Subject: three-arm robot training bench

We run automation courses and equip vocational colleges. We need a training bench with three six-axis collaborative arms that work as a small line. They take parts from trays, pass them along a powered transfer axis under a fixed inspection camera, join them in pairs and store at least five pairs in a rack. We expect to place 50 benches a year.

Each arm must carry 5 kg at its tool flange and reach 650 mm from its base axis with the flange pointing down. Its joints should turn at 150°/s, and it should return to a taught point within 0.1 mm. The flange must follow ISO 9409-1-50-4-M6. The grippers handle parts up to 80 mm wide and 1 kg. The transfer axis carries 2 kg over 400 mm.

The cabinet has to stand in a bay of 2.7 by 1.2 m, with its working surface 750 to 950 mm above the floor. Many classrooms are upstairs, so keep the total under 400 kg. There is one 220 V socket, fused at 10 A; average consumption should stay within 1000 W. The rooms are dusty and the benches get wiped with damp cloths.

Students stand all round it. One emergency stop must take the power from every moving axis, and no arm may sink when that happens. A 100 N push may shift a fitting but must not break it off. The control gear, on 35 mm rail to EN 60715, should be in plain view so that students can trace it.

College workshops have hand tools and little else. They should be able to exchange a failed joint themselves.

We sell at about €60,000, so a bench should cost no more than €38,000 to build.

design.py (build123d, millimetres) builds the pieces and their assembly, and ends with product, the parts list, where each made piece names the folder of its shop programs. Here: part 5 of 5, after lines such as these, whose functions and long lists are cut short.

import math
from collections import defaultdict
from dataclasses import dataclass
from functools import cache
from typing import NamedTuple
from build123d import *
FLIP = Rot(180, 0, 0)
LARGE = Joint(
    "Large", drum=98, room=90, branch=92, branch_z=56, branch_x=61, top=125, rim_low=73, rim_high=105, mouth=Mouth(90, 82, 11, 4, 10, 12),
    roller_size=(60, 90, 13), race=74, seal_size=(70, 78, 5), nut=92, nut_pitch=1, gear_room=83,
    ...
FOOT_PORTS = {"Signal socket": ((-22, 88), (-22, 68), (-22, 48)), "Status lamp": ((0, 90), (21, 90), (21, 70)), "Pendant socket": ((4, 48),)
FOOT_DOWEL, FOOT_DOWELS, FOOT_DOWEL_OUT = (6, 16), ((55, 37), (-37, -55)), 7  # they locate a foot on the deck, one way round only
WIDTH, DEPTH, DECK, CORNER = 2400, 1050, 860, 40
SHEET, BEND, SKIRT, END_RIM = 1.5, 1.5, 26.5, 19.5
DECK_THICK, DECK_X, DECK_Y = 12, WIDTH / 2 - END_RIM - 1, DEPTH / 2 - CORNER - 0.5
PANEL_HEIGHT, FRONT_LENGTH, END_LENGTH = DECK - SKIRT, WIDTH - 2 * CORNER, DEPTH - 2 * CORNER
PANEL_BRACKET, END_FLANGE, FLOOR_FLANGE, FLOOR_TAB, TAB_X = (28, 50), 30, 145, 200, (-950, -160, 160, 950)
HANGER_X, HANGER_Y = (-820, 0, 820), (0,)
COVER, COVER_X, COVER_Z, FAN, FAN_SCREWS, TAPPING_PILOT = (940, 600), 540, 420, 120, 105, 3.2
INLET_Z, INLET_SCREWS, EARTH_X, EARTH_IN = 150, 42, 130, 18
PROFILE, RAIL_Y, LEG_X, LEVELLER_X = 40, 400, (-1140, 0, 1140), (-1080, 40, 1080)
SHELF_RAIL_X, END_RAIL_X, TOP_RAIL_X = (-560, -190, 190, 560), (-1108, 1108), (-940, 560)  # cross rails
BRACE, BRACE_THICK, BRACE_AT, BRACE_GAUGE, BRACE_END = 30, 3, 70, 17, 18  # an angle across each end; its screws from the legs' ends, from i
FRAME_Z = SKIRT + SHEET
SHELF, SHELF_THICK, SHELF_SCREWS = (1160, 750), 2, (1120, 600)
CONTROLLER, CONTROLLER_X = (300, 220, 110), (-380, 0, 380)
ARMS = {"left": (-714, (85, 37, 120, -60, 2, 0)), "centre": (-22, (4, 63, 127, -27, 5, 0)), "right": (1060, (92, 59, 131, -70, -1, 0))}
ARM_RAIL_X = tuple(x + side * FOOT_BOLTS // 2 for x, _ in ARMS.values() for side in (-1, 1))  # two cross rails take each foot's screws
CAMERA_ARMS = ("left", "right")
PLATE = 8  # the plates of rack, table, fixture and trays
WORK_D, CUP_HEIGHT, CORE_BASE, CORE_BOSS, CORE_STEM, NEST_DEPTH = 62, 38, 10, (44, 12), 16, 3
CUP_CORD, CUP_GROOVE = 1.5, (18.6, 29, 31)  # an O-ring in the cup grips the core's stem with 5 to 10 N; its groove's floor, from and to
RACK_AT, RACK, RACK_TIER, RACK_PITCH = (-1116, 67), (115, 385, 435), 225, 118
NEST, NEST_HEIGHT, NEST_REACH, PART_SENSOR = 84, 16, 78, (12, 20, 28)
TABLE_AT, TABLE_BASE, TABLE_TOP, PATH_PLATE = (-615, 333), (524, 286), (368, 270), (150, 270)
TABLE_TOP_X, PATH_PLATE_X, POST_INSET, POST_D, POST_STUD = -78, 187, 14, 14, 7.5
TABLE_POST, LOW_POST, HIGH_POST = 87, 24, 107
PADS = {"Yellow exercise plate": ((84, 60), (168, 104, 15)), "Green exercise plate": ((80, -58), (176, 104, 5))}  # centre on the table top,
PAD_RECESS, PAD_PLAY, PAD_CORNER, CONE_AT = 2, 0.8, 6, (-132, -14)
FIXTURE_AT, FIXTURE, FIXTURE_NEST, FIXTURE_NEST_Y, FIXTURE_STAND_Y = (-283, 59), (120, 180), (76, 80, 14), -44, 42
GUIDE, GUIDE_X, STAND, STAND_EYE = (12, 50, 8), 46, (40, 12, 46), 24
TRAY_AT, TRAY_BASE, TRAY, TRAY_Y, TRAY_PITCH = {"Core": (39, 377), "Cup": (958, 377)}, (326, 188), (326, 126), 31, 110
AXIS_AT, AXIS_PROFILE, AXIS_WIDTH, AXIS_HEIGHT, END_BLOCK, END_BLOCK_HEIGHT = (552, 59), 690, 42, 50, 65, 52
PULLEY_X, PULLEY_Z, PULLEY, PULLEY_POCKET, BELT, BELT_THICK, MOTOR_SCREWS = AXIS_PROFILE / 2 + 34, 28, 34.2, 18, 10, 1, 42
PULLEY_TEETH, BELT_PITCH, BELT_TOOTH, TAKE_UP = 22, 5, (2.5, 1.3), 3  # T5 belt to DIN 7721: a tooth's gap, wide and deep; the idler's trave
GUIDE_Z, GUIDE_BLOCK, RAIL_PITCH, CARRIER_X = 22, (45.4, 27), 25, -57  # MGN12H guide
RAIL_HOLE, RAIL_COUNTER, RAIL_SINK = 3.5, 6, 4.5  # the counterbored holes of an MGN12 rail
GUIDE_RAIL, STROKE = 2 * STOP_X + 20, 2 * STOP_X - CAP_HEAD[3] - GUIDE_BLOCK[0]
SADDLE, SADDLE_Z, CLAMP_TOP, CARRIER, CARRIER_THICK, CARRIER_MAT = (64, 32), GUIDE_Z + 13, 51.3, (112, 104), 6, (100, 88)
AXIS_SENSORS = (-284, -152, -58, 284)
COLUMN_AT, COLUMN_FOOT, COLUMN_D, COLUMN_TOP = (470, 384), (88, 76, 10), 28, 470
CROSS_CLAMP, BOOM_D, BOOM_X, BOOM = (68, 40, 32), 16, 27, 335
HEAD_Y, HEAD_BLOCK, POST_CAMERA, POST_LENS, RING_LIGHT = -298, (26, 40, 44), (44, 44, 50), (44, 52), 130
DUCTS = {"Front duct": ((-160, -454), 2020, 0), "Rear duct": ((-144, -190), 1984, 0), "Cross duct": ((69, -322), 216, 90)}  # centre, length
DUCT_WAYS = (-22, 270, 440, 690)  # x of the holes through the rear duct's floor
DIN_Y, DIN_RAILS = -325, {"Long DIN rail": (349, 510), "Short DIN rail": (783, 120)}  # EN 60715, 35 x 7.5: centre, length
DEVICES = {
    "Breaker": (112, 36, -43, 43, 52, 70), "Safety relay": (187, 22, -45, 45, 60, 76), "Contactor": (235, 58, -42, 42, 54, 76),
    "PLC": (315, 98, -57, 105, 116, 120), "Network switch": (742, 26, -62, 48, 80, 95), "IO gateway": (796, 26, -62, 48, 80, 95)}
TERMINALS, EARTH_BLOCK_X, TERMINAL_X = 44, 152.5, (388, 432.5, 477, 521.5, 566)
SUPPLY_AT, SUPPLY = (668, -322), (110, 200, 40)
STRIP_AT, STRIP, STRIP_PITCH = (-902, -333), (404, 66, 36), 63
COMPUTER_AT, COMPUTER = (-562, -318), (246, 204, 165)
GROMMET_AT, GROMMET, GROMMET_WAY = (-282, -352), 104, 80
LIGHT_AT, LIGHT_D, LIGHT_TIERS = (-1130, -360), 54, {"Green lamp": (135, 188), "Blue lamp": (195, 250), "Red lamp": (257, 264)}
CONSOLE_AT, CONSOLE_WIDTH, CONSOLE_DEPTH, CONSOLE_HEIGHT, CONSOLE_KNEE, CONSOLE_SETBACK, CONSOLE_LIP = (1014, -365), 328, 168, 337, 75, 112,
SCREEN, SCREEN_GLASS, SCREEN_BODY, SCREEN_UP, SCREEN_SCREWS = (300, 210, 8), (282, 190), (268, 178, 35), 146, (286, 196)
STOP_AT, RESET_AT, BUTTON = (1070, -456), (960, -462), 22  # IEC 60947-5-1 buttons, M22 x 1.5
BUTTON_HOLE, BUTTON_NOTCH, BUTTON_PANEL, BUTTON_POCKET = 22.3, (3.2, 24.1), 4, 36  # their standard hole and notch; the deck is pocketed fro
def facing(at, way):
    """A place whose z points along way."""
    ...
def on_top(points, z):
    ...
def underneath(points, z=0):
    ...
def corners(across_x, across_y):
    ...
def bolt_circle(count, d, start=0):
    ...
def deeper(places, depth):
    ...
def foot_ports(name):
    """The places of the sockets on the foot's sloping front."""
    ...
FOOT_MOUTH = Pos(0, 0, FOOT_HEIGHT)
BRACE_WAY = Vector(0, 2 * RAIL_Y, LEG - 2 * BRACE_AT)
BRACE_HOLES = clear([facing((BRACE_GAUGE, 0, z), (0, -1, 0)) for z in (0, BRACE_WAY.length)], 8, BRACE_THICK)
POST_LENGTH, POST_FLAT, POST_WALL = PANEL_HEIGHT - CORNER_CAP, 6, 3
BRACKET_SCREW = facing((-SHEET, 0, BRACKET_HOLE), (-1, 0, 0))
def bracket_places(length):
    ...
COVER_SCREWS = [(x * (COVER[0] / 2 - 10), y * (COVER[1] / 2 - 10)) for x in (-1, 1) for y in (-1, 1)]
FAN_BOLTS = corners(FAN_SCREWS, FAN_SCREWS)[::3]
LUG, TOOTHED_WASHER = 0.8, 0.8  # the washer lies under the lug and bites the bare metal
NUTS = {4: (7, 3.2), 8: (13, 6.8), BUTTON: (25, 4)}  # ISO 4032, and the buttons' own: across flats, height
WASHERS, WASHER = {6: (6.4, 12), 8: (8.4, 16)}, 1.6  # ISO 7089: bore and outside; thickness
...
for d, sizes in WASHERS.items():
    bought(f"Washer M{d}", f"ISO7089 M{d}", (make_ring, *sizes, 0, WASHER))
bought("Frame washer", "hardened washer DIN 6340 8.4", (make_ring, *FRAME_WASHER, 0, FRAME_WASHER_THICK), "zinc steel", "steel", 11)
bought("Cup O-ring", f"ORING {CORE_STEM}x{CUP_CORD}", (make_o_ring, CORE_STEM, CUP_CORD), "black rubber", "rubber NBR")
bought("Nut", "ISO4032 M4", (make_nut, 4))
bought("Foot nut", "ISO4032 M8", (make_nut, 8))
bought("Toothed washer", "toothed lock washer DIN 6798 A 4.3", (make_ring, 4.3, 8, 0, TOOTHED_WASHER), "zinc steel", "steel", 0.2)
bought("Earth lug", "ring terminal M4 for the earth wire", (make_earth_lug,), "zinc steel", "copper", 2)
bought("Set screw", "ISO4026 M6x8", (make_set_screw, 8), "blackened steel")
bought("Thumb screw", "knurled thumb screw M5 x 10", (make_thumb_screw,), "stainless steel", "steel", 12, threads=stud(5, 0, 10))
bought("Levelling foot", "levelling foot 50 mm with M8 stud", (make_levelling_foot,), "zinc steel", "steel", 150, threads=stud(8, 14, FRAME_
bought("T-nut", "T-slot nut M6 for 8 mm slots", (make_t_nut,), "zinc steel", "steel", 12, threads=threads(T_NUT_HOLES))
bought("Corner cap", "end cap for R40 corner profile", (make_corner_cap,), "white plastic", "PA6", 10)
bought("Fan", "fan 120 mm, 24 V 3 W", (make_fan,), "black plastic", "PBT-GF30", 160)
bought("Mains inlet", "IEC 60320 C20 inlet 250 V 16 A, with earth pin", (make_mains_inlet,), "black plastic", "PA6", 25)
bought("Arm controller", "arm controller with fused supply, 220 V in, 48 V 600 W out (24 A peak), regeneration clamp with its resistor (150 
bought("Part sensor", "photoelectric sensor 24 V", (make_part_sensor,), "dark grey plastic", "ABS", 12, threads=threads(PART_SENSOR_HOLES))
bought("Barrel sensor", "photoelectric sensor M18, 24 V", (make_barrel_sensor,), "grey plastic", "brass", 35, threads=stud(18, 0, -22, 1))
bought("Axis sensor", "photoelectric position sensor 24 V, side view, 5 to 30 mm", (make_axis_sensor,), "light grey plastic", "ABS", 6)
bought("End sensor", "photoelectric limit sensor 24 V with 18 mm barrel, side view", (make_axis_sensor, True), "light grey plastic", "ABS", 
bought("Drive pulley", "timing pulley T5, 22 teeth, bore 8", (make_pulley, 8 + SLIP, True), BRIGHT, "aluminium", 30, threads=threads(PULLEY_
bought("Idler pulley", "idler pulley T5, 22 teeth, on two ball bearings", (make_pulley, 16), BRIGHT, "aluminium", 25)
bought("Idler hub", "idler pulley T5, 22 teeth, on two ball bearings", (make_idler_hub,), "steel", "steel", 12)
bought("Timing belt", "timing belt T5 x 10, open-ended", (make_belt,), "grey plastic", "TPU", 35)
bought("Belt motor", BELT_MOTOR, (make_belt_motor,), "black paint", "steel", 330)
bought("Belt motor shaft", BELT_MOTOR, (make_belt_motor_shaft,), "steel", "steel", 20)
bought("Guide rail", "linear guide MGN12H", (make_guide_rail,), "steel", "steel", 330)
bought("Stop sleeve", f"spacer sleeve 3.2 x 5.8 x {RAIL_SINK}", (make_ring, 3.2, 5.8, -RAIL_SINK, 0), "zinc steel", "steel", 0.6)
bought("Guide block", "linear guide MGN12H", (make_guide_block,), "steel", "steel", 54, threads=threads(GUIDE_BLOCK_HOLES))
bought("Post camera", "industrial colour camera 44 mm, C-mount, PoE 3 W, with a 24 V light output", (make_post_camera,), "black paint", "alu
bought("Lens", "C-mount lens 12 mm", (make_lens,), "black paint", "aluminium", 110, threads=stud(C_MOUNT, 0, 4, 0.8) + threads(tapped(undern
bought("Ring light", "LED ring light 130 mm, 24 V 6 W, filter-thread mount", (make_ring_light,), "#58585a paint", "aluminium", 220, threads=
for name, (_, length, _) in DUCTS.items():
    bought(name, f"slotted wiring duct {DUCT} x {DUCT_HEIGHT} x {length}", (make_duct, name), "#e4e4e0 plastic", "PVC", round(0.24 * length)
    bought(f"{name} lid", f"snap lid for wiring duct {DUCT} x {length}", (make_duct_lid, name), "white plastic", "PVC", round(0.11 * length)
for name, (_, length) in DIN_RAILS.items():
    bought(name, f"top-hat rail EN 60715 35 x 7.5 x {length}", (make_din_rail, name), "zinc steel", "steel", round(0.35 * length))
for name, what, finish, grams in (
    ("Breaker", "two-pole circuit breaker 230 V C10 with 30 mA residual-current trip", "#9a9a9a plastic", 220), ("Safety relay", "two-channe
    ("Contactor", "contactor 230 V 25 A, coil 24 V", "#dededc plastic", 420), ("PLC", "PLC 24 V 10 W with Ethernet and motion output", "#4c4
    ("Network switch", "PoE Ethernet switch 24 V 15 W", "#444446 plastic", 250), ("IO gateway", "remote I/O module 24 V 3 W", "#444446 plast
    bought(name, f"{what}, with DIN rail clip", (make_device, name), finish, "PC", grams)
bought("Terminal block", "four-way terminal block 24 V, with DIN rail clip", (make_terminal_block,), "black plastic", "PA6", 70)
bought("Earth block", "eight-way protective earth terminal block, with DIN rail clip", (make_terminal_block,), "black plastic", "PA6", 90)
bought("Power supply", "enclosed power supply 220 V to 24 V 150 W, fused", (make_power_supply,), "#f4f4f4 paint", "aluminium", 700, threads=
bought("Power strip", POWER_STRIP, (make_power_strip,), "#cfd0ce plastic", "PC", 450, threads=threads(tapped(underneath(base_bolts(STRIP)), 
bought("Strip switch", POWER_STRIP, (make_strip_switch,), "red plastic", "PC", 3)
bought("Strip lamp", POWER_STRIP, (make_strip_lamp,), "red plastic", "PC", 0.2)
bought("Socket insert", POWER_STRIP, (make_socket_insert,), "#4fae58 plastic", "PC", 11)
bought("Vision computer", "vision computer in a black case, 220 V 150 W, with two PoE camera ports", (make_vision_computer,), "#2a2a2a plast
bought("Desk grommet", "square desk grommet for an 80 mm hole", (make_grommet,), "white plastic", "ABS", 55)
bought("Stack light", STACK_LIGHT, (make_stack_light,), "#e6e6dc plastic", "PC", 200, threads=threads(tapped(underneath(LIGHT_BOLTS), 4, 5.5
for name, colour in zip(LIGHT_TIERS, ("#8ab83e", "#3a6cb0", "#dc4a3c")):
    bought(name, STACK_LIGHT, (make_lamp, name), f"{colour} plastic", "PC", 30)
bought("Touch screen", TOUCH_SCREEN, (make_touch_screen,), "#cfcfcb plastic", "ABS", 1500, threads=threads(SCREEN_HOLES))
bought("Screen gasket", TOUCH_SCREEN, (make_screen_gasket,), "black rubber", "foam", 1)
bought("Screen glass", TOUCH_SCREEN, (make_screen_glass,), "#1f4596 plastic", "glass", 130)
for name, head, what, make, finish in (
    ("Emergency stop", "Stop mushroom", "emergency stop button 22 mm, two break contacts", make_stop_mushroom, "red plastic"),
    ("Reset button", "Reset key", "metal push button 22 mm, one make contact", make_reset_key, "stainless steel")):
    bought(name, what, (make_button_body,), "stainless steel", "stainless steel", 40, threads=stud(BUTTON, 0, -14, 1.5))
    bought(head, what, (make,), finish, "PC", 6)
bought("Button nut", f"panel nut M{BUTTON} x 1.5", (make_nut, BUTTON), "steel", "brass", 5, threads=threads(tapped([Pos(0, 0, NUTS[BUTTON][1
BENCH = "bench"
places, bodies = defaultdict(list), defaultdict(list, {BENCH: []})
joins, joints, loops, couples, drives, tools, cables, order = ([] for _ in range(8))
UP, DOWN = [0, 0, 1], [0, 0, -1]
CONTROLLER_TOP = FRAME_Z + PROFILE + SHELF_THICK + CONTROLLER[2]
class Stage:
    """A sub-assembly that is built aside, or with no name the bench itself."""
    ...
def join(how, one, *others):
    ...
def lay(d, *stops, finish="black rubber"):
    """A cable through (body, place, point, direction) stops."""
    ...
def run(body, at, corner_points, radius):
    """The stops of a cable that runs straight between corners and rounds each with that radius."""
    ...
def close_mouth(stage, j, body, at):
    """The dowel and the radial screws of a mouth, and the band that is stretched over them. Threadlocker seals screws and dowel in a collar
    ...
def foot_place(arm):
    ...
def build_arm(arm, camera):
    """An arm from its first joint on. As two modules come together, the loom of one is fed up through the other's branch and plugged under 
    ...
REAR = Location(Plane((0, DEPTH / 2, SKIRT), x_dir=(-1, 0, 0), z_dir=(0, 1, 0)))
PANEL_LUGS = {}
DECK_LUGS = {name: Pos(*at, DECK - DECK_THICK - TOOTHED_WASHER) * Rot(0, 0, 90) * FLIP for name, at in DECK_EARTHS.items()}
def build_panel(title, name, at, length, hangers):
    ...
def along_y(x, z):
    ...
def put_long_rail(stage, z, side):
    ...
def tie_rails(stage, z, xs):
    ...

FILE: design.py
def build_base():
    """The lower frame with its shelf, legs, braces and levelling feet."""
    low, shelf_z = FRAME_Z + PROFILE / 2, FRAME_Z + PROFILE
    base, shelf_at = Stage("base"), Pos(0, 0, shelf_z)
    base.put("Shelf", BENCH, shelf_at)
    base.put_all("Cross rail", BENCH, [along_y(x, low) for x in SHELF_RAIL_X], DOWN)
    for side in (-1, 1):
        base.put_all("T-nut", BENCH, [shelf_at * Pos(x, y) for x, y in corners(*SHELF_SCREWS) if y * side > 0], [0, side, 0])
    base.screws("Button", 6, 12, BENCH, shelf_at, on_top(corners(*SHELF_SCREWS), SHELF_THICK))
    base.put_all("Arm controller", BENCH, [shelf_at * Pos(x, 0, SHELF_THICK) for x in CONTROLLER_X])
    base.put_all(TAPPING, BENCH, [shelf_at * Pos(x + u, v, SHELF_THICK + 2) for x in CONTROLLER_X for u, v in CONTROLLER_EARS])
    put_long_rail(base, low, -1)
    base.put_all("Cross rail", BENCH, [along_y(x, low) for x in END_RAIL_X])
    put_long_rail(base, low, 1)
    tie_rails(base, low, SHELF_RAIL_X + END_RAIL_X)
    base.put_all("Leg", BENCH, on_top(FRAME_BOLTS, shelf_z))
    base.frame_screws(underneath(FRAME_BOLTS, FRAME_Z))
    for end in (-1, 1):
        inward = Vector(-end, 0, 0)
        brace_at = Location(Plane((end * (LEG_X[-1] - PROFILE / 2), -RAIL_Y, shelf_z + BRACE_AT), x_dir=inward.cross(BRACE_WAY), z_dir=BRACE_WAY)) * Pos(-BRACE_GAUGE, 0)
        base.put("Brace", BENCH, brace_at, list(inward), 40)
        base.frame_screws([brace_at * h.place * Pos(0, 0, PROFILE) for h in BRACE_HOLES])
        base.put_all("Foot nut", BENCH, [brace_at * h.place * Pos(0, 0, -BRACE_THICK) * FLIP for h in BRACE_HOLES], travel=30)
    levellers = [(x, side * RAIL_Y) for x in LEVELLER_X for side in (-1, 1)]
    for k, at in enumerate(on_top(levellers, 0)):  # the lower nut levels the bench and the upper one locks it
        foot = Stage(f"foot {k + 1}")
        foot.put("Levelling foot", BENCH, at)
        foot.put("Foot nut", BENCH, at * Pos(0, 0, FRAME_Z - WASHER - NUTS[8][1]))
        foot.put("Washer M8", BENCH, at * Pos(0, 0, FRAME_Z - WASHER))
        base.take(foot, DOWN)
    base.put_all("Washer M8", BENCH, on_top(levellers, shelf_z), travel=25)
    base.put_all("Foot nut", BENCH, on_top(levellers, shelf_z + WASHER), travel=25)
    return base


def build_top_frame():
    top, z = Stage("top frame"), DECK - DECK_THICK - PROFILE / 2
    put_long_rail(top, z, -1)
    top.put_all("Cross rail", BENCH, [along_y(x, z) for x in TOP_RAIL_X])
    top.put_all("Arm rail", BENCH, [along_y(x, z) for x in ARM_RAIL_X])
    put_long_rail(top, z, 1)
    tie_rails(top, z, TOP_RAIL_X + ARM_RAIL_X)
    return top


def build_cabinet(bench):
    bench.take(build_base())
    for side, name in ((-1, "Front panel"), (1, "Rear panel")):
        at = Location(Plane((0, side * DEPTH / 2, SKIRT), x_dir=(side, 0, 0), z_dir=(0, -side, 0)))
        wall = build_panel(name.lower(), name, at, FRONT_LENGTH, HANGER_X)
        for end in (-1, 1):
            post_at = Pos(end * (WIDTH / 2 - CORNER), side * (DEPTH / 2 - CORNER), SKIRT) * Rot(0, 0, math.degrees(math.atan2(side, end)) - 45)
            corner = wall.put("Corner post", BENCH, post_at, [end, 0, 0])
            join("press", corner, wall.put("Corner cap", BENCH, post_at * Pos(0, 0, POST_LENGTH)))  # it holds by crush ribs, drawn as a plain plug
        wall.screws("Button", 5, 8, BENCH, at, [p * BRACKET_SCREW for p in bracket_places(FRONT_LENGTH)])
        bench.take(wall, [0, side, 0], 250)
        bench.washer_screws(6, 50, on_top([(x, side * RAIL_Y) for x in TAB_X], FRAME_Z + PROFILE))
    for end, name in ((-1, "left end"), (1, "right end")):
        at = Location(Plane((end * WIDTH / 2, 0, SKIRT), x_dir=(0, -end, 0), z_dir=(-end, 0, 0)))
        bench.take(build_panel(name, "End panel", at, END_LENGTH, HANGER_Y), [end, 0, 0])
        bench.screws("Button", 5, 8, BENCH, at, [p * BRACKET_SCREW for p in bracket_places(END_LENGTH)])
    # The panels stand on blocks until the deck is on and they hang from it.
    bench.take(build_deck(), UP)
    bench.screws("Countersunk", 8, 70, BENCH, Pos(0, 0, DECK), on_top(FRAME_BOLTS, 0), finish="blackened steel")
    bench.screws("Countersunk", 6, 20, BENCH, Pos(0, 0, DECK), on_top(HANGER_BOLTS, 0), finish="blackened steel")
    for name, (at, _, turn) in DUCTS.items():
        duct = bench.put(name, BENCH, on_deck(at) * Rot(0, 0, turn))
        bench.screws("Button", 4, 10, BENCH, Pos(0, 0, DECK), on_top(DUCT_BOLTS[name], 2))
        join("snap", duct, bench.put(f"{name} lid", BENCH, on_deck(at) * Rot(0, 0, turn)))


def close_cabinet(bench):
    for side, name in ((-1, "right"), (1, "left")):
        cover, at = Stage(f"{name} service cover"), REAR * Pos(side * COVER_X, COVER_Z)
        cover.put("Service cover", BENCH, at)
        cover.put("Fan", BENCH, at * FLIP)
        cover.put_all(TAPPING, BENCH, [at * p for p in on_top(FAN_BOLTS, SHEET)])
        bench.take(cover, direction(at))
        bench.screws("Button", 4, 6, BENCH, at, on_top(COVER_SCREWS, SHEET))


def on_deck(at, z=0):
    return Pos(*at, DECK + z)


def build_console():
    console, at = Stage("console"), on_deck(CONSOLE_AT)
    front = console.put("Console front", BENCH, at)
    join("press", front, *console.put_all("Clinch nut", BENCH, [at * Pos(x, LIP_HOLE, SHEET) for x in CONSOLE_BOLTS], travel=20))
    for side, x in ((-1, -CONSOLE_WIDTH / 2), (1, CONSOLE_INSIDE / 2)):  # corner seams, TIG welded and dressed
        join("weld", front, console.put("Console side", BENCH, at * Location(Plane.YZ.offset(x)), [side, 0, 0]))
    panel, tape, glass = console.unit([(name, BENCH, at * SCREEN_PLACE) for name in ("Touch screen", "Screen gasket", "Screen glass")], direction(SCREEN_PLACE))
    join("glue", tape, panel, glass)  # the gasket is adhesive on both faces
    console.screws("Button", 3, 6, BENCH, at * SCREEN_PLACE, underneath(corners(*SCREEN_SCREWS), -SHEET))
    return console


def build_deck():
    """The deck with its frame, the arms' feet, all else that is screwed to it from below, and the electrical bay."""
    deck, top = Stage("deck"), Pos(0, 0, DECK)
    board = deck.put("Deck", BENCH, Pos(0, 0, DECK - DECK_THICK))
    for x, y, bore in (WAYS[name] for name in MAINS_WAYS):
        bush = bought(f"Cable bush {bore}", f"rubber cable bush {bore} x {bore + 2 * BUSH_WALL}", (make_cable_bush, bore), "black rubber", "rubber EPDM", bore // 8)
        join("press", board, deck.put(bush, BENCH, on_deck((x, y), -DECK_THICK) * FLIP, travel=30))
    join("press", board, *deck.put_all(dowel(*FOOT_DOWEL), BENCH, on_top(ARM_DOWELS, DECK + FOOT_DOWEL_OUT - FOOT_DOWEL[1]), travel=30))
    for arm in ARMS:
        foot = Stage(f"{arm} foot")
        foot.put("Foot", BENCH, foot_place(arm))
        for port in FOOT_PORTS:
            foot.put_all(port, BENCH, [foot_place(arm) * p for p in foot_ports(port)], travel=30)
        deck.take(foot, UP)
    deck.take(build_top_frame(), DOWN)
    deck.frame_screws(underneath(ARM_BOLTS, DECK - DECK_THICK - PROFILE), "Cap", 70)
    rails = {}
    for name, (x, length) in DIN_RAILS.items():
        rails[x + length / 2] = deck.put(name, BENCH, on_deck((x, DIN_Y)))
        deck.screws("Button", 4, 10, BENCH, top, on_top(DIN_BOLTS[name], 1))
    for name, x in [(name, sizes[0]) for name, sizes in DEVICES.items()] + [("Earth block", EARTH_BLOCK_X)] + [("Terminal block", x) for x in TERMINAL_X]:
        join("snap", rails[min(end for end in rails if end > x)], deck.put(name, BENCH, on_deck((x, DIN_Y))))
    deck.put("Power supply", BENCH, on_deck(SUPPLY_AT))
    deck.put("Vision computer", BENCH, on_deck(COMPUTER_AT))
    fittings = [("Strip switch", STRIP_SWITCH), ("Strip lamp", STRIP_LAMP), *(("Socket insert", at) for at in STRIP_SOCKETS)]
    deck.unit([("Power strip", BENCH, on_deck(STRIP_AT)), *((name, BENCH, on_deck(STRIP_AT) * Pos(*at, STRIP[2])) for name, at in fittings)], UP)
    deck.unit([(name, BENCH, on_deck(LIGHT_AT)) for name in ("Stack light", *LIGHT_TIERS)], UP)
    deck.take(build_console(), UP)
    deck.screws("Cap", 4, 16, BENCH, top, underneath(sum(FROM_BELOW.values(), []), -DECK_THICK))
    deck.put_all("Toothed washer", BENCH, deeper(DECK_LUGS.values(), TOOTHED_WASHER), travel=20)
    deck.put_all("Earth lug", BENCH, DECK_LUGS.values(), travel=20)
    deck.screws("Button", 4, 10, BENCH, Location(), deeper(DECK_LUGS.values(), -LUG))
    deck.put("Console back", BENCH, on_deck(CONSOLE_AT))
    deck.screws("Button", 4, 10, BENCH, on_deck(CONSOLE_AT), on_top(BACK_BOLTS, SHEET))
    deck.put_all(TAPPING, BENCH, [on_deck(CONSOLE_AT) * p for p in back_screws()], travel=25)
    join("rests", board, deck.put("Desk grommet", BENCH, on_deck(GROMMET_AT)))
    deck.unit([(name, BENCH, on_deck(STOP_AT)) for name in ("Emergency stop", "Stop mushroom")], UP)
    deck.unit([(name, BENCH, on_deck(RESET_AT)) for name in ("Reset button", "Reset key")], UP)
    deck.put_all("Button nut", BENCH, underneath((STOP_AT, RESET_AT), DECK - BUTTON_PANEL), travel=50)
    return deck


def mount_arm(bench, arm):
    bench.take(build_arm(arm, arm in CAMERA_ARMS), UP)
    close_mouth(bench, LARGE, BENCH, foot_place(arm) * FOOT_MOUTH)


def bolt_down(bench, module, at, points, thick=PLATE):
    bench.take(module, UP)
    bench.screws("Countersunk", 6, 20, BENCH, at, on_top(points, thick), finish="blackened steel")


def lay_in(stage, name, holder, place):
    if name == "Cup":
        cup = Stage(f"cup {len(places[name]) + 1}")
        piece = cup.put(name, BENCH, place)
        cup.wrap("Cup O-ring", BENCH, place * Pos(0, 0, sum(CUP_GROOVE[1:]) / 2), "opened")  # folded into its groove
        stage.take(cup, UP, 60)
    else:
        piece = stage.put(name, BENCH, place, travel=60)
    join("rests", piece, holder)
    return piece

def build_rack(bench):
    rack, at, nests = Stage("rack"), on_deck(RACK_AT), []
    tiers = {}
    for name, z in (("Rack tier", RACK_TIER), ("Rack top", RACK[2])):
        tiers[name] = tier = Stage(name.lower())
        tier.put(name, BENCH, at * Pos(0, 0, z - PLATE))
        for x, y in RACK_NESTS:
            nest, nest_at = Stage(f"nest {len(nests) + 1}"), at * Pos(x, y, z)
            nests.append((nest.put("Rack nest", BENCH, nest_at), nest_at))
            nest.put("Part sensor", BENCH, nest_at * Pos(*SENSOR_AT, NEST_TONGUE))
            nest.screws("Button", 3, 10, BENCH, nest_at, underneath(SENSOR_BOLTS))
            tier.take(nest, UP)
            tier.screws("Cap", 4, 18, BENCH, nest_at, on_top(NEST_BOLTS, NEST_HEIGHT - 5))
    rack.take(tiers["Rack tier"])
    for side in (-1, 1):
        side_at = at * Location(Plane((0, side * RACK_SPAN / 2, RACK[2] / 2), x_dir=(-side, 0, 0), z_dir=(0, side, 0)))
        rack.put("Rack side", BENCH, side_at)
        rack.screws("Countersunk", 4, 16, BENCH, side_at, rack_side_screws())
    rack.take(tiers["Rack top"], UP)
    rack.screws("Countersunk", 4, 16, BENCH, at, on_top(RACK_TIES, RACK[2]))
    rack.put("Rack base", BENCH, at, DOWN)
    rack.screws("Countersunk", 4, 16, BENCH, at, underneath(RACK_TIES))
    bolt_down(bench, rack, at, RACK_BOLTS)
    for nest, nest_at in nests:
        seat = nest_at * Pos(0, 0, NEST_HEIGHT - NEST_DEPTH)
        lay_in(bench, "Cup", lay_in(bench, "Core", nest, seat), seat * Pos(0, 0, CORE_BASE))


def build_table(bench):
    at, top_z = on_deck(TABLE_AT), PLATE + TABLE_POST
    base = Stage("table base")
    base.put("Table base", BENCH, at)
    base.put_all("Table post", BENCH, [at * p for p in underneath(TABLE_POSTS, top_z)], UP)
    bolt_down(bench, base, at, TABLE_BOLTS)
    top, top_at = Stage("table top"), at * Pos(TABLE_TOP_X, 0, top_z)
    table = top.put("Table top", BENCH, top_at)
    top.put("Calibration cone", BENCH, top_at * Pos(*CONE_AT, PLATE))
    top.screws("Cap", 6, 16, BENCH, top_at, underneath([CONE_AT]))
    bench.take(top, UP, 40)
    bench.put("Path plate", BENCH, at * Pos(PATH_PLATE_X, 0, top_z))
    bench.screws("Countersunk", 6, 16, BENCH, at, on_top(TABLE_POSTS, top_z + PLATE), finish="blackened steel")
    for name, (centre, _) in PADS.items():
        lay_in(bench, name, table, top_at * Pos(*centre, PLATE - PAD_RECESS))


def build_fixture(bench):
    at = on_deck(FIXTURE_AT)
    top, top_at = Stage("fixture top"), at * Pos(0, 0, TABLE_POST)
    bench.put_all("Table post", BENCH, [at * p for p in underneath(FIXTURE_POSTS, TABLE_POST)], UP)
    bench.put("Fixture case", BENCH, at)
    top.put("Fixture top", BENCH, top_at)
    nest_at, stand_at = top_at * Pos(0, FIXTURE_NEST_Y, PLATE), top_at * Pos(0, FIXTURE_STAND_Y + STAND[1] / 2, PLATE) * Rot(90, 0, 0)
    top.put("Fixture nest", BENCH, nest_at)
    top.screws("Cap", 4, 16, BENCH, nest_at, on_top(FIXTURE_NEST_BOLTS, FIXTURE_NEST[2] - 4.5))
    for x, y in fixture_guides():
        top.put("Fixture guide", BENCH, top_at * Pos(x, y, PLATE))
        top.screws("Countersunk", 4, 16, BENCH, top_at * Pos(x, y, PLATE), on_top(GUIDE_BOLTS, GUIDE[2]))
    stand = Stage("sensor stand")
    stand.put("Sensor stand", BENCH, stand_at)
    stand.put("Barrel sensor", BENCH, stand_at * Pos(0, STAND_EYE, STAND[1]))
    stand.screws("Cap", 6, 16, BENCH, stand_at, deeper([STAND_LOCK], STAND_CROWN - 16))
    top.take(stand, UP)
    top.screws("Cap", 4, 16, BENCH, top_at, underneath([(x, y + FIXTURE_STAND_Y) for x, y in STAND_BOLTS]))
    bench.take(top, UP)
    bench.screws("Countersunk", 6, 16, BENCH, top_at, on_top(FIXTURE_POSTS, PLATE), finish="blackened steel")


def build_tray(bench, work):
    tray, at = Stage(f"{work.lower()} tray"), on_deck(TRAY_AT[work])
    low_z = PLATE + LOW_POST
    high_z, shelf_at = low_z + PLATE + HIGH_POST, at * Pos(0, TRAY_Y)
    tray.put("Tray base", BENCH, at)
    tray.put_all("Low post", BENCH, [shelf_at * p for p in underneath(TRAY_POSTS, low_z)], UP)
    tray.put("Tray", BENCH, shelf_at * Pos(0, 0, low_z))
    tray.put_all("High post", BENCH, [shelf_at * p for p in underneath(TRAY_POSTS, high_z)], UP)
    shelf = tray.put("Tray", BENCH, shelf_at * Pos(0, 0, high_z))
    tray.screws("Button", 6, 16, BENCH, shelf_at, on_top(TRAY_POSTS, high_z + PLATE), finish="blackened steel")
    bolt_down(bench, tray, at, TRAY_BOLTS)
    for x, y in TRAY_NESTS:
        lay_in(bench, work, shelf, shelf_at * Pos(x, y, high_z + PLATE - NEST_DEPTH))


def build_belt_axis(bench):
    axis, at, carriage = Stage("belt axis"), on_deck(AXIS_AT, PLATE), at_carriage()
    axis.put("Axis profile", BENCH, at)
    _, slider = axis.unit([("Guide rail", BENCH, at * Pos(0, 0, GUIDE_Z)), ("Guide block", "carrier", carriage * Pos(0, 0, GUIDE_Z))], UP)
    axis.screws("Cap", 3, 8, BENCH, at, on_top(RAIL_SCREWS, GUIDE_Z + 8 - RAIL_SINK))
    axis.put_all("Stop sleeve", BENCH, [at * p for p in on_top(RAIL_STOPS, GUIDE_Z + 8)])
    stops = axis.screws("Cap", 3, 14, BENCH, at, on_top(RAIL_STOPS, GUIDE_Z + 8))
    wheel = lambda x: at * facing((x, 0, PULLEY_Z), (0, 1, 0))
    drive, drive_at, motor_at = Stage("drive end"), at * Pos(AXIS_PROFILE / 2, 0), at * Pos(AXIS_PROFILE / 2, 0) * Location(Plane((BLOCK_AXLE, AXIS_WIDTH / 2, PULLEY_Z), x_dir=(1, 0, 0), z_dir=(0, 1, 0)))
    drive.put("Drive block", BENCH, drive_at)
    pulley = drive.put("Drive pulley", "drive pulley", wheel(PULLEY_X), DOWN)
    motor = drive.unit([("Belt motor", BENCH, motor_at), ("Belt motor shaft", "drive pulley", motor_at)], direction(motor_at))
    drive.screws("Button", 4, 10, BENCH, motor_at, on_top(MOTOR_EARS, 4))
    drive.screws("Set", 3, 12, "drive pulley", wheel(PULLEY_X), deeper([PULLEY_SET_HOLE[0].place], PULLEY / 2 - SHAFT_FLAT - 12))
    idler, idler_at = Stage("idler end"), at * Rot(0, 0, 180) * Pos(AXIS_PROFILE / 2, 0)
    idler.put("Idler block", BENCH, idler_at)
    idler_pulley, _ = idler.unit([("Idler pulley", "idler pulley", wheel(-PULLEY_X)), ("Idler hub", BENCH, wheel(-PULLEY_X))], DOWN)
    idler.put("Idler axle", BENCH, wheel(-PULLEY_X))
    idler.screws("Cap", 4, 30, BENCH, idler_at, deeper(tension_screws(), TENSION_SINK))  # set to 30 N a strand
    for end, end_at in ((drive, drive_at), (idler, idler_at)):
        axis.take(end, direction(end_at, 1, 0, 0))
        axis.screws("Cap", 4, 40, BENCH, end_at, deeper(block_ties(), END_BLOCK - BLOCK_TIE_SEAT))
    axis.put("Saddle", "carrier", carriage * Pos(0, 0, SADDLE_Z))
    # The belt runs with the carrier, and its two ends meet in the saddle; it is drawn as a closed, standing loop without its teeth
    axis.wrap("Timing belt", BENCH, at * Pos(0, 0, PULLEY_Z) * Rot(90, 0, 0), "threaded")
    clamp = axis.put("Belt clamp", "carrier", carriage * Pos(0, 0, CLAMP_TOP) * FLIP, UP)
    carrier = axis.put("Carrier", "carrier", carriage * Pos(0, 0, CLAMP_TOP))
    axis.screws("Countersunk", 3, 25, "carrier", carriage, on_top(CARRIAGE_BOLTS, CLAMP_TOP + CARRIER_THICK))
    join("glue", carrier, axis.put("Carrier mat", "carrier", carriage * Pos(0, 0, CLAMP_TOP + CARRIER_THICK)))
    for name, stations in (("Axis sensor", AXIS_SENSORS[1:-1]), ("End sensor", AXIS_SENSORS[::3])):
        axis.put_all(name, BENCH, [at * Pos(x, -AXIS_WIDTH / 2 - 8, 12) for x in stations], [0, -1, 0])
    axis.screws("Button", 3, 12, BENCH, at, deeper(axis_sensor_places(), -8))
    for foot in AXIS_FEET:
        axis.put("Axis foot", BENCH, on_deck(foot), DOWN)
        axis.screws("Countersunk", 4, 16, BENCH, on_deck(foot), underneath(AXIS_FOOT_TIES))
    bolt_down(bench, axis, Pos(0, 0, DECK), [p for foot in AXIS_FEET for p in shifted(foot, AXIS_FOOT_BOLTS)])

    travel, feed = [-STROKE / 2 - CARRIER_X, STROKE / 2 - CARRIER_X], PULLEY_TEETH * BELT_PITCH / 360
    joints.append({"name": "belt drive", "type": "hinge", "on": BENCH, "moves": "drive pulley", "at": point(wheel(PULLEY_X)), "axis": [0, 1, 0], "range": [round(v / feed, 1) for v in travel]})
    joints.append({"name": "idler", "type": "hinge", "on": BENCH, "moves": "idler pulley", "at": point(wheel(-PULLEY_X)), "axis": [0, 1, 0]})
    joints.append({"name": "carrier", "type": "slide", "on": BENCH, "moves": "carrier", "at": point(carriage, z=GUIDE_Z + 5), "axis": [1, 0, 0], "range": travel})
    couples.append({"follows": "idler", "drive": "belt drive", "between": [idler_pulley, pulley], "belt": "Timing belt-1"})
    couples.append({"follows": "carrier", "drive": "belt drive", "ratio": feed, "between": [clamp, pulley]})  # through the belt: the two don't touch
    drives.append({"joint": "belt drive", "by": motor, "rated": 1, "peak": 2, "speed": 1000, "brake": False})
    tools.append({"on": carrier, "at": point(carriage, z=CLAMP_TOP + CARRIER_THICK), "payload_kg": 2})
    return [{"joint": "carrier", "at": end, "between": [slider, stop]} for end, stop in zip(travel, stops)]


def at_carriage():
    return on_deck(AXIS_AT, PLATE) * Pos(CARRIER_X, 0)


CAMERA_AT = (COLUMN_AT[0] + BOOM_X + HEAD_BLOCK[0] / 2 + POST_CAMERA[0] / 2, COLUMN_AT[1] + HEAD_Y)


def build_camera_post(bench):
    stand, at = Stage("camera post"), on_deck(COLUMN_AT)
    stand.put("Column foot", BENCH, at)
    column = stand.put("Column", BENCH, at)
    stand.screws("Cap", COLUMN_TIE, 16, BENCH, at, underneath(COLUMN_TIES, COLUMN_TIE_SINK))
    join("press", column, stand.put("Lead grommet", BENCH, at * COLUMN_HOLES[0].place * Pos(0, 0, -0.7), travel=20))
    bolt_down(bench, stand, at, COLUMN_BOLTS, COLUMN_FOOT[2])
    clamp_at, holder_at = at * Pos(0, 0, COLUMN_TOP - CROSS_CLAMP[2]), at * Pos(BOOM_X, HEAD_Y, BOOM_Z)
    bench.put("Cross clamp", BENCH, clamp_at)
    bench.put("Boom", BENCH, at * Pos(BOOM_X, CROSS_CLAMP[1] / 2 - BOOM, BOOM_Z) * Rot(-90, 0, 0), [0, -1, 0], 100)
    grip = (CROSS_CLAMP[1] - COLUMN_D) / 2, (CROSS_CLAMP[2] - BOOM_D) / 2
    bench.put_all("Set screw", BENCH, [clamp_at * p * Pos(0, 0, 8 - wall) for p, wall in zip(clamp_screws(), grip)], travel=20)
    head, camera_at = Stage("camera head"), on_deck(CAMERA_AT, BOOM_Z - CAMERA_DROP)
    head.put("Camera holder", BENCH, holder_at)
    head.put("Post camera", BENCH, camera_at, [1, 0, 0])
    head.screws("Cap", 4, 30, BENCH, holder_at, head_bolts())
    head.put("Lens", BENCH, camera_at, DOWN)
    head.put("Ring light", BENCH, camera_at * Pos(0, 0, -POST_LENS[1]), DOWN)
    bench.take(head, [0, -1, 0], 80)
    bench.put_all("Thumb screw", BENCH, deeper([holder_at * p for p in head_thumb_screws()], (HEAD_BLOCK[0] - BOOM_D) / 2), travel=30)


# ---------------------------------------------------------------- the bench's wiring

MAINS, DATA, CONTROL, SENSOR = (6, "black rubber"), (4, "blue rubber"), (4, "grey rubber"), (2.5, "black rubber")  # diameter, sheath
EARTH, LINK = (3, "#8ab83e rubber"), (2.5, "blue rubber")
TRUNK_Z = 770  # the leads cross under the deck's frame from here down


def wire_bench():
    (duct_x, duct_y), duct_length, _ = DUCTS["Rear duct"]
    slots = {duct_x + x: 7 for x in duct_slots(duct_length)}  # how high each slot of the rear duct is filled
    bay = {name: (x, width, DIN_Y + back) for name, (x, width, _, back, *_) in DEVICES.items()}
    bay |= {f"Terminals {k + 1}": (x, TERMINALS, DIN_Y + 28) for k, x in enumerate(TERMINAL_X)} | {"Earth block": (EARTH_BLOCK_X, TERMINALS, DIN_Y + 28)}
    bay["Power supply"] = SUPPLY_AT[0], 40, SUPPLY_AT[1] + SUPPLY[1] / 2

    def into_duct(name, d, lane):
        centre, width, back = bay[name]
        x = min((x for x in slots if abs(x - centre) < (width - d) / 2), key=slots.get)
        z, slots[x] = DECK + slots[x] + d / 2, slots[x] + d
        return [(x, back, z), (x, duct_y + lane, z)]

    def wire(kind, source, load):
        """Each end is a device of the bay, or a lead's corners from its terminal to where it drops or rises to the trunk."""
        (d, sheath), count = kind, len(cables)
        lane, level = count % 3 * 4, TRUNK_Z - count % 12 * 6
        start, end = (into_duct(e, d, lane) if isinstance(e, str) else [*e, (*e[-1][:2], level)] for e in (source, load))
        if isinstance(source, str) and not isinstance(load, str):
            x, y, z = start[-1]
            way = min((w for w in DUCT_WAYS if abs(w - x) > 6 * d + 6), key=lambda w: abs(w - x))
            start += [(way + math.copysign(count % 4 * 2, way - x), y, height) for height in (z, level)]
        lay(d, *run(BENCH, Location(), start + end[::-1], 3 * d + 0.5), finish=sheath)

    under = lambda at, z=0, shift=0, aside=0: [(at[0] + shift, at[1] + aside, DECK + z)]
    inlet = lambda x, z: [(x, DEPTH / 2 - 24, SKIRT + INLET_Z + z), (x, DEPTH / 2 - 60, SKIRT + INLET_Z + z)]
    port = lambda x, shift: [(x + shift, -70, CONTROLLER_TOP)]
    wire(MAINS, "Breaker", [*inlet(-6, 0), (-120, DEPTH / 2 - 60, 300)])
    wire(EARTH, "Earth block", [*inlet(2, 6), (-100, DEPTH / 2 - 60, 300)])
    for load in ("Contactor", "Power supply", under(WAYS["strip"], shift=3.2)):
        wire(MAINS, "Breaker", load)
    for load in ("Power supply", under(WAYS["strip"], aside=5)):
        wire(EARTH, "Earth block", load)
    wire(MAINS, under(WAYS["strip"], shift=-3.2), under(WAYS["computer"], shift=-4))
    for x in CONTROLLER_X:
        wire(MAINS, "Contactor", port(x, -110))
        wire(EARTH, "Earth block", port(x, -130))
        wire(DATA, "Network switch", port(x, -70))
        wire(CONTROL, "Safety relay", port(x, -30))  # both channels of its safe stop
    for arm, aside in zip(CAMERA_ARMS, (-5, 5)):
        wire(DATA, under(WAYS["computer"], shift=2, aside=aside), port(CONTROLLER_X[list(ARMS).index(arm)], 10))
    lug = lambda place, x=15: point(place, x, 0, 2.5)
    wire(EARTH, "Earth block", [lug(DECK_LUGS["earth block"]), lug(DECK_LUGS["earth block"], 35)])
    for k, (name, place) in enumerate(PANEL_LUGS.items(), 1):
        start, end, level = lug(place, 30), lug(DECK_LUGS[name], 35), TRUNK_Z + 4 * k
        lay(EARTH[0], *run(BENCH, Location(), [lug(place), start, (*start[:2], level), (*end[:2], level), end, lug(DECK_LUGS[name])], 10), finish=EARTH[1])

    screen = lambda shift: [point(on_deck(CONSOLE_AT) * SCREEN_PLACE, CONSOLE_WAY + shift, 0, -SCREEN_BODY[2]), (WAYS["console"][0] + shift, WAYS["console"][1], DECK + 175)]
    motor_end = (AXIS_AT[0] + PULLEY_X, AXIS_AT[1] + AXIS_WIDTH / 2 + 82, DECK + PLATE + PULLEY_Z)
    motor = lambda shift: [(motor_end[0], motor_end[1], motor_end[2] + shift), (motor_end[0], WAYS["axis"][1] + shift, motor_end[2] + shift), (WAYS["axis"][0], WAYS["axis"][1] + shift, motor_end[2] + shift)]
    boom_x, boom_z, nose = COLUMN_AT[0] + BOOM_X, DECK + BOOM_Z, CAMERA_AT[1] - POST_CAMERA[1] / 2
    camera = [(CAMERA_AT[0], nose, boom_z), (CAMERA_AT[0], nose - 11, boom_z), (boom_x, nose - 11, boom_z), (boom_x, COLUMN_AT[1], boom_z), (*COLUMN_AT, boom_z)]
    camera += under(COLUMN_AT, -1, aside=-3) + under(WAYS["column"], -DECK_THICK + 1)  # past the frame's rail
    fans = [[(x + 50, DEPTH / 2 - y, SKIRT + COVER_Z + 40) for y in (25, 65)] for x in (-COVER_X, COVER_X)]
    wire(CONTROL, "Power supply", "Terminals 5")
    for k in range(1, 5):
        wire(LINK, f"Terminals {k + 1}", f"Terminals {k}")
    for terminals, loads in ((1, ["PLC", "Safety relay"]), (2, ["Network switch", "IO gateway"]), (3, fans), (4, [screen(-4)])):
        for load in loads:
            wire(CONTROL, f"Terminals {terminals}", load)
    for load in (under(STOP_AT, -40), under(RESET_AT, -40), motor(-2.5), "PLC"):  # the belt motor's only supply comes through a safety contact
        wire(CONTROL, "Safety relay", load)
    for load in (under(LIGHT_AT), motor(2.5), "Contactor"):
        wire(CONTROL, "PLC", load)
    for load in ("PLC", "IO gateway", screen(4), under(WAYS["computer"], shift=4)):
        wire(DATA, "Network switch", load)
    wire((3, "black rubber"), "Network switch", camera)
    light = [(CAMERA_AT[0], CAMERA_AT[1] + POST_CAMERA[1] / 2, boom_z), (CAMERA_AT[0], CAMERA_AT[1] + 40, boom_z), (CAMERA_AT[0], CAMERA_AT[1] + 40, boom_z - CAMERA_DROP - POST_LENS[1] - 14)]
    lay(SENSOR[0], *run(BENCH, Location(), light, 8))

    eye_z = DECK + TABLE_POST + PLATE + STAND_EYE
    sensors = [under(WAYS[f"sensor {k}"], PLATE + 6) for k in range(len(AXIS_SENSORS))]
    sensors.append([(FIXTURE_AT[0], FIXTURE_AT[1] + FIXTURE_STAND_Y + 16, eye_z), (*WAYS["fixture"][:2], eye_z)])
    nests = [(RACK_AT[0] + x + SENSOR_AT[0], RACK_AT[1] + y, DECK + z) for z in (RACK_TIER, RACK[2]) for x, y in RACK_NESTS]
    for (x, y, z), way in zip(nests, shifted(WAYS["rack"][:2], bolt_circle(len(nests), 7))):
        sensors.append([(x, y, z + NEST_TONGUE), (x, y, z - PLATE - 4), (*way, z - PLATE - 4)])
    for lead in sensors:
        wire(SENSOR, "IO gateway", lead)


# ---------------------------------------------------------------- the work cycle: rack to table, core to fixture, cup to carrier

STATIONS = ("over source", "source", "inspect", "over target", "target", "clear")
TAUGHT = {
    "left": ((103, -15, 25, 50, 0, 77), (103, -4.3, 50.9, 34.8, 0, 77), (51, -2, 52, 36, 45, 39), (0, 14, 107, -3, 0, 0), (0, 8.9, 123.3, -24.4, 0, 0), (75, 37, 105, -60, 2, 0)),
    "centre": ((7, 12, 106, -5, 0, 83), (7, 8.9, 117.4, -18.5, 0, 83), (64, 19, 100, 10, 45, 71), (122, 33, 120, 2, 0, 58), (121.5, 28.7, 138.8, -20.1, 0, 58.5), (20, 55, 122, -22, 5, 10)),
    "right": ((45, 2, 99, -7, 0, 45), (44.7, -1, 109.3, -20.3, 0, 45.3), (77, 13, 99, 4, 45, 13), (109, 25, 123, -8, 0, -19), (109.4, 15.8, 139, -33.2, 0, -19.4), (95, 52, 128, -58, 0, 0))}
GRIP = {"left": 4.7, "centre": 7.25, "right": 4.7}  # the yoke's stroke that takes a cup or a core's boss


def show_step(station, closed, belt, seconds):
    move = {"belt drive": belt}
    for arm, (_, pose) in ARMS.items():
        angles = TAUGHT[arm][STATIONS.index(station)] if station else pose
        move |= {f"{arm} J{k + 1}": round(angle - home, 1) for k, (angle, home) in enumerate(zip(angles, pose))} | {f"{arm} grip": GRIP[arm] * closed}
    return {"move": move, "seconds": seconds}


SHOW = [show_step(*step) for step in (
    ("over source", False, 879, 1.1), ("source", False, 879, 0.4), ("source", True, 879, 0.5), ("over source", True, 879, 0.4), ("inspect", True, 879, 0.6), ("over target", True, 879, 0.6),
    ("target", True, 879, 0.4), ("target", False, 879, 0.5), ("over target", False, 879, 0.4), ("clear", False, 121, 0.9), (None, False, 0, 0.4))]

def copies(name):
    make, *sizes = builders[name]
    piece = make(*sizes)
    return [place * piece for place in places[name]]


if __name__ == "__main__":
    bench = Stage()
    build_cabinet(bench)
    build_rack(bench)
    build_table(bench)
    build_fixture(bench)
    for work in TRAY_AT:
        build_tray(bench, work)
    stops = build_belt_axis(bench)
    build_camera_post(bench)
    for arm in ARMS:
        mount_arm(bench, arm)
    close_cabinet(bench)
    wire_bench()

    assembly = Compound(children=[
        *copies("Shelf"),  # Shelf
        *copies("Cross rail"),  # Cross rail
        *copies("T-nut"),  # T-nut
        *copies("Button screw M6x12"),  # Button screw M6x12
        *copies("Arm controller"),  # Arm controller
        *copies("Tapping screw"),  # Tapping screw
        *copies("Long rail"),  # Long rail
        *copies("Frame washer"),  # Frame washer
        *copies("Button screw M8x60"),  # Button screw M8x60
        *copies("Leg"),  # Leg
        *copies("Brace"),  # Brace
        *copies("Foot nut"),  # Foot nut
        *copies("Levelling foot"),  # Levelling foot
        *copies("Washer M8"),  # Washer M8
        *copies("Front panel"),  # Front panel
        *copies("Panel bracket"),  # Panel bracket
        *copies("Hanger"),  # Hanger
        *copies("Clinch nut M6"),  # Clinch nut M6
        *copies("Button screw M4x10"),  # Button screw M4x10
        *copies("Toothed washer"),  # Toothed washer
        *copies("Earth lug"),  # Earth lug
        *copies("Nut"),  # Nut
        *copies("Corner post"),  # Corner post
        *copies("Corner cap"),  # Corner cap
        *copies("Button screw M5x8"),  # Button screw M5x8
        *copies("Washer M6"),  # Washer M6
        *copies("Cap screw M6x50"),  # Cap screw M6x50
        *copies("Rear panel"),  # Rear panel
        *copies("Clinch nut"),  # Clinch nut
        *copies("Mains inlet"),  # Mains inlet
        *copies("End panel"),  # End panel
        *copies("Deck"),  # Deck
        *copies("Cable bush 20"),  # Cable bush 20
        *copies("Cable bush 30"),  # Cable bush 30
        *copies("Dowel 6x16"),  # Dowel 6x16
        *copies("Foot"),  # Foot
        *copies("Signal socket"),  # Signal socket
        *copies("Status lamp"),  # Status lamp
        *copies("Pendant socket"),  # Pendant socket
        *copies("Arm rail"),  # Arm rail
        *copies("Cap screw M8x70"),  # Cap screw M8x70
        *copies("Long DIN rail"),  # Long DIN rail
        *copies("Short DIN rail"),  # Short DIN rail
        *copies("Breaker"),  # Breaker
        *copies("Safety relay"),  # Safety relay
        *copies("Contactor"),  # Contactor
        *copies("PLC"),  # PLC
        *copies("Network switch"),  # Network switch
        *copies("IO gateway"),  # IO gateway
        *copies("Earth block"),  # Earth block
        *copies("Terminal block"),  # Terminal block
        *copies("Power supply"),  # Power supply
        *copies("Vision computer"),  # Vision computer
        *copies("Power strip"),  # Power strip
        *copies("Strip switch"),  # Strip switch
        *copies("Strip lamp"),  # Strip lamp
        *copies("Socket insert"),  # Socket insert
        *copies("Stack light"),  # Stack light
        *copies("Green lamp"),  # Green lamp
        *copies("Blue lamp"),  # Blue lamp
        *copies("Red lamp"),  # Red lamp
        *copies("Console front"),  # Console front
        *copies("Console side"),  # Console side
        *copies("Touch screen"),  # Touch screen
        *copies("Screen gasket"),  # Screen gasket
        *copies("Screen glass"),  # Screen glass
        *copies("Button screw M3x6"),  # Button screw M3x6
        *copies("Cap screw M4x16"),  # Cap screw M4x16
        *copies("Console back"),  # Console back
        *copies("Desk grommet"),  # Desk grommet
        *copies("Emergency stop"),  # Emergency stop
        *copies("Stop mushroom"),  # Stop mushroom
        *copies("Reset button"),  # Reset button
        *copies("Reset key"),  # Reset key
        *copies("Button nut"),  # Button nut
        *copies("Countersunk screw M8x70"),  # Countersunk screw M8x70
        *copies("Countersunk screw M6x20"),  # Countersunk screw M6x20
        *copies("Front duct"),  # Front duct
        *copies("Front duct lid"),  # Front duct lid
        *copies("Rear duct"),  # Rear duct
        *copies("Rear duct lid"),  # Rear duct lid
        *copies("Cross duct"),  # Cross duct
        *copies("Cross duct lid"),  # Cross duct lid
        *copies("Rack tier"),  # Rack tier
        *copies("Rack nest"),  # Rack nest
        *copies("Part sensor"),  # Part sensor
        *copies("Button screw M3x10"),  # Button screw M3x10
        *copies("Cap screw M4x18"),  # Cap screw M4x18
        *copies("Rack top"),  # Rack top
        *copies("Rack side"),  # Rack side
        *copies("Countersunk screw M4x16"),  # Countersunk screw M4x16
        *copies("Rack base"),  # Rack base
        *copies("Core"),  # Core
        *copies("Cup"),  # Cup
        *copies("Cup O-ring"),  # Cup O-ring
        *copies("Table base"),  # Table base
        *copies("Table post"),  # Table post
        *copies("Table top"),  # Table top
        *copies("Calibration cone"),  # Calibration cone
        *copies("Cap screw M6x16"),  # Cap screw M6x16
        *copies("Path plate"),  # Path plate
        *copies("Countersunk screw M6x16"),  # Countersunk screw M6x16
        *copies("Yellow exercise plate"),  # Yellow exercise plate
        *copies("Green exercise plate"),  # Green exercise plate
        *copies("Fixture case"),  # Fixture case
        *copies("Fixture top"),  # Fixture top
        *copies("Fixture nest"),  # Fixture nest
        *copies("Fixture guide"),  # Fixture guide
        *copies("Sensor stand"),  # Sensor stand
        *copies("Barrel sensor"),  # Barrel sensor
        *copies("Tray base"),  # Tray base
        *copies("Low post"),  # Low post
        *copies("Tray"),  # Tray
        *copies("High post"),  # High post
        *copies("Button screw M6x16"),  # Button screw M6x16
        *copies("Axis profile"),  # Axis profile
        *copies("Guide rail"),  # Guide rail
        *copies("Guide block"),  # Guide block
        *copies("Cap screw M3x8"),  # Cap screw M3x8
        *copies("Stop sleeve"),  # Stop sleeve
        *copies("Cap screw M3x14"),  # Cap screw M3x14
        *copies("Drive block"),  # Drive block
        *copies("Drive pulley"),  # Drive pulley
        *copies("Belt motor"),  # Belt motor
        *copies("Belt motor shaft"),  # Belt motor shaft
        *copies("Set screw M3x12"),  # Set screw M3x12
        *copies("Idler block"),  # Idler block
        *copies("Idler pulley"),  # Idler pulley
        *copies("Idler hub"),  # Idler hub
        *copies("Idler axle"),  # Idler axle
        *copies("Cap screw M4x30"),  # Cap screw M4x30
        *copies("Cap screw M4x40"),  # Cap screw M4x40
        *copies("Saddle"),  # Saddle
        *copies("Timing belt"),  # Timing belt
        *copies("Belt clamp"),  # Belt clamp
        *copies("Carrier"),  # Carrier
        *copies("Countersunk screw M3x25"),  # Countersunk screw M3x25
        *copies("Carrier mat"),  # Carrier mat
        *copies("Axis sensor"),  # Axis sensor
        *copies("End sensor"),  # End sensor
        *copies("Button screw M3x12"),  # Button screw M3x12
        *copies("Axis foot"),  # Axis foot
        *copies("Column foot"),  # Column foot
        *copies("Column"),  # Column
        *copies("Lead grommet"),  # Lead grommet
        *copies("Cross clamp"),  # Cross clamp
        *copies("Boom"),  # Boom
        *copies("Set screw"),  # Set screw
        *copies("Camera holder"),  # Camera holder
        *copies("Post camera"),  # Post camera
        *copies("Lens"),  # Lens
        *copies("Ring light"),  # Ring light
        *copies("Thumb screw"),  # Thumb screw
        *copies("Large rotor shaft"),  # Large rotor shaft
        *copies("Large tube bush"),  # Large tube bush
        *copies("Large rotor"),  # Large rotor
        *copies("Large bearing inner ring"),  # Large bearing inner ring
        *copies("Large bearing outer ring"),  # Large bearing outer ring
        *copies("Large motor sleeve"),  # Large motor sleeve
        *copies("Large stator"),  # Large stator
        *copies("Large snap ring"),  # Large snap ring
        *copies("Large wave washer"),  # Large wave washer
        *copies("Large end plate"),  # Large end plate
        *copies("Countersunk screw M3x8"),  # Countersunk screw M3x8
        *copies("Large brake body"),  # Large brake body
        *copies("Large brake disc"),  # Large brake disc
        *copies("Large pillar"),  # Large pillar
        *copies("Large wave generator"),  # Large wave generator
        *copies("Large motor encoder ring"),  # Large motor encoder ring
        *copies("Large output hub"),  # Large output hub
        *copies("Large roller inner ring"),  # Large roller inner ring
        *copies("Large roller outer ring"),  # Large roller outer ring
        *copies("Large flexspline"),  # Large flexspline
        *copies("Cap screw M6x12"),  # Cap screw M6x12
        *copies("Large cable tube"),  # Large cable tube
        *copies("Large tube liner"),  # Large tube liner
        *copies("Large ring nut"),  # Large ring nut
        *copies("Large lip seal"),  # Large lip seal
        *copies("Large bearing shim"),  # Large bearing shim
        *copies("Large output flange"),  # Large output flange
        *copies("Large O-ring"),  # Large O-ring
        *copies("Large drive board"),  # Large drive board
        *copies("Large encoder head"),  # Large encoder head
        *copies("Large loom connector"),  # Large loom connector
        *copies("Large housing"),  # Large housing
        *copies("Large circular spline"),  # Large circular spline
        *copies("Cap screw M4x22"),  # Cap screw M4x22
        *copies("Dowel 3x8"),  # Dowel 3x8
        *copies("Cap screw M5x16"),  # Cap screw M5x16
        *copies("Large output encoder ring"),  # Large output encoder ring
        *copies("Board spacer"),  # Board spacer
        *copies("Large loom grip"),  # Large loom grip
        *copies("Large gasket"),  # Large gasket
        *copies("Medium rotor shaft"),  # Medium rotor shaft
        *copies("Medium tube bush"),  # Medium tube bush
        *copies("Medium rotor"),  # Medium rotor
        *copies("Medium bearing inner ring"),  # Medium bearing inner ring
        *copies("Medium bearing outer ring"),  # Medium bearing outer ring
        *copies("Medium motor sleeve"),  # Medium motor sleeve
        *copies("Medium stator"),  # Medium stator
        *copies("Medium snap ring"),  # Medium snap ring
        *copies("Medium wave washer"),  # Medium wave washer
        *copies("Medium end plate"),  # Medium end plate
        *copies("Medium brake body"),  # Medium brake body
        *copies("Medium brake disc"),  # Medium brake disc
        *copies("Medium pillar"),  # Medium pillar
        *copies("Medium wave generator"),  # Medium wave generator
        *copies("Medium motor encoder ring"),  # Medium motor encoder ring
        *copies("Medium output hub"),  # Medium output hub
        *copies("Medium roller inner ring"),  # Medium roller inner ring
        *copies("Medium roller outer ring"),  # Medium roller outer ring
        *copies("Medium flexspline"),  # Medium flexspline
        *copies("Cap screw M5x12"),  # Cap screw M5x12
        *copies("Medium cable tube"),  # Medium cable tube
        *copies("Medium tube liner"),  # Medium tube liner
        *copies("Medium ring nut"),  # Medium ring nut
        *copies("Medium lip seal"),  # Medium lip seal
        *copies("Medium bearing shim"),  # Medium bearing shim
        *copies("Medium output flange"),  # Medium output flange
        *copies("Medium O-ring"),  # Medium O-ring
        *copies("Medium loom connector"),  # Medium loom connector
        *copies("Medium housing"),  # Medium housing
        *copies("Medium circular spline"),  # Medium circular spline
        *copies("Cap screw M3x18"),  # Cap screw M3x18
        *copies("Cap screw M4x14"),  # Cap screw M4x14
        *copies("Medium output encoder ring"),  # Medium output encoder ring
        *copies("Small loom grip"),  # Small loom grip
        *copies("Medium gasket"),  # Medium gasket
        *copies("Small rotor shaft"),  # Small rotor shaft
        *copies("Small tube bush"),  # Small tube bush
        *copies("Small rotor"),  # Small rotor
        *copies("Small bearing inner ring"),  # Small bearing inner ring
        *copies("Small bearing outer ring"),  # Small bearing outer ring
        *copies("Small motor sleeve"),  # Small motor sleeve
        *copies("Small stator"),  # Small stator
        *copies("Small snap ring"),  # Small snap ring
        *copies("Small wave washer"),  # Small wave washer
        *copies("Small end plate"),  # Small end plate
        *copies("Small brake body"),  # Small brake body
        *copies("Small brake disc"),  # Small brake disc
        *copies("Small pillar"),  # Small pillar
        *copies("Small wave generator"),  # Small wave generator
        *copies("Small motor encoder ring"),  # Small motor encoder ring
        *copies("Small output hub"),  # Small output hub
        *copies("Small roller inner ring"),  # Small roller inner ring
        *copies("Small roller outer ring"),  # Small roller outer ring
        *copies("Small flexspline"),  # Small flexspline
        *copies("Cap screw M4x10"),  # Cap screw M4x10
        *copies("Small cable tube"),  # Small cable tube
        *copies("Small tube liner"),  # Small tube liner
        *copies("Small ring nut"),  # Small ring nut
        *copies("Small lip seal"),  # Small lip seal
        *copies("Small bearing shim"),  # Small bearing shim
        *copies("Small output flange"),  # Small output flange
        *copies("Small O-ring"),  # Small O-ring
        *copies("Small drive board"),  # Small drive board
        *copies("Small encoder head"),  # Small encoder head
        *copies("Small loom connector"),  # Small loom connector
        *copies("Small housing"),  # Small housing
        *copies("Small circular spline"),  # Small circular spline
        *copies("Cap screw M3x16"),  # Cap screw M3x16
        *copies("Cap screw M4x12"),  # Cap screw M4x12
        *copies("Small output encoder ring"),  # Small output encoder ring
        *copies("Short board spacer"),  # Short board spacer
        *copies("Small gasket"),  # Small gasket
        *copies("Pull dowel"),  # Pull dowel
        *copies("Countersunk screw M4x10"),  # Countersunk screw M4x10
        *copies("Large band"),  # Large band
        *copies("Large cap"),  # Large cap
        *copies("Sealing screw"),  # Sealing screw
        *copies("Large collar"),  # Large collar
        *copies("Upper tube"),  # Upper tube
        *copies("Medium collar"),  # Medium collar
        *copies("Dowel 4x6"),  # Dowel 4x6
        *copies("Countersunk screw M3x10"),  # Countersunk screw M3x10
        *copies("Medium band"),  # Medium band
        *copies("Medium cap"),  # Medium cap
        *copies("Elbow"),  # Elbow
        *copies("Small collar"),  # Small collar
        *copies("Forearm tube"),  # Forearm tube
        *copies("Small band"),  # Small band
        *copies("Small cap"),  # Small cap
        *copies("Tool flange"),  # Tool flange
        *copies("Camera socket"),  # Camera socket
        *copies("Camera socket nut"),  # Camera socket nut
        *copies("Camera plug"),  # Camera plug
        *copies("Tool socket"),  # Tool socket
        *copies("Tool socket nut"),  # Tool socket nut
        *copies("Camera bracket"),  # Camera bracket
        *copies("Wrist camera"),  # Wrist camera
        *copies("Gripper coupling"),  # Gripper coupling
        *copies("Tool plug"),  # Tool plug
        *copies("Long tool plug"),  # Long tool plug
        *copies("Dowel 6x20"),  # Dowel 6x20
        *copies("Gripper cylinder"),  # Gripper cylinder
        *copies("Gripper rod"),  # Gripper rod
        *copies("Yoke"),  # Yoke
        *copies("Gripper body"),  # Gripper body
        *copies("Crank"),  # Crank
        *copies("Finger link"),  # Finger link
        *copies("Dowel 4x26"),  # Dowel 4x26
        *copies("Finger"),  # Finger
        *copies("Dowel 4x22"),  # Dowel 4x22
        *copies("Finger pad"),  # Finger pad
        *copies("Flange plug"),  # Flange plug
        *copies("Service cover"),  # Service cover
        *copies("Fan"),  # Fan
        *copies("Button screw M4x6"),  # Button screw M4x6
    ])

    product = {
        "name": "Three-arm collaborative training bench",
        "yearly": 50,
        "pieces": {name: facts for name, facts in pieces.items() if places[name]},
        "tolerances": tolerances,
        "bodies": dict(bodies),
        "joins": joins,
        "joints": joints,
        "stops": stops,
        "loops": loops,
        "couples": couples,
        "drives": drives,
        "tools": tools,
        # Mains, 220 V 10 A, 1 mm2: inlet > breaker with residual-current trip > power supply, power strip (vision computer) and contactor > three arm controllers.
        # Earth: inlet > earth block > power supply, power strip, each controller and the deck > each panel's stud. Every terminal and lug takes one wire.
        # 48 V from each arm controller, 12 A and limited to 24 A in peaks. The loom runs from drive board to drive board, J1 to J6, and on to the gripper's cylinder:
        #   two cores of 2.5 mm2 with XT60 plugs (30 A) as far as J3's board, then of 1 mm2 with XT30 plugs (15 A, 30 A in peaks; the wrist takes 7 A, 19 A in peaks), and on a
        #   six-pole JST GH plug the CAN pair and two Ethernet pairs, which feed the wrist camera from the controller's camera port and take it to the vision computer.
        #   J6's loom ends in the tool flange: cores and CAN in the tool socket, the other pairs in the camera socket. Each drive board has the bridge for its motor (three orange
        #   leads and an MR30 plug for 15 A; the motors' peaks are 15, 8 and 6 A), the switch for its brake (blue lead) and the read head of its two encoder rings.
        #   What the motors feed back as they brake goes into the resistor of the controller's clamp, which holds the loom under 54 V.
        #   The foot's sockets and lamps have their leads to the controller's 24 V I/O.
        # 24 V 6 A from the power supply, by the terminal blocks: PLC, safety relay (and through it the belt motor), network switch, I/O gateway, touch screen and fans.
        #   The PLC steps the belt motor's driver, closes the contactor and lights the stack light; the gateway reads the rack's, the fixture's and the axis' sensors;
        #   the switch links PLC, gateway, screen, computer and controllers, and feeds the post camera over its network lead, which switches the ring light.
        # The emergency stop opens both channels of the safety relay. Two of its contacts open each controller's two safe-stop inputs: the arm halts, its brakes close,
        #   and after a safety-rated delay its 48 V is cut. The third cuts the belt motor's 24 V, and the signal contact tells the PLC. The reset button arms it again.
        "cables": cables,
        "order": order + bench.steps,
        "show": SHOW,
        "spec": {"size": [None, DEPTH, None], "grams": 330000, "volts": 220, "watts": 1000},
    }
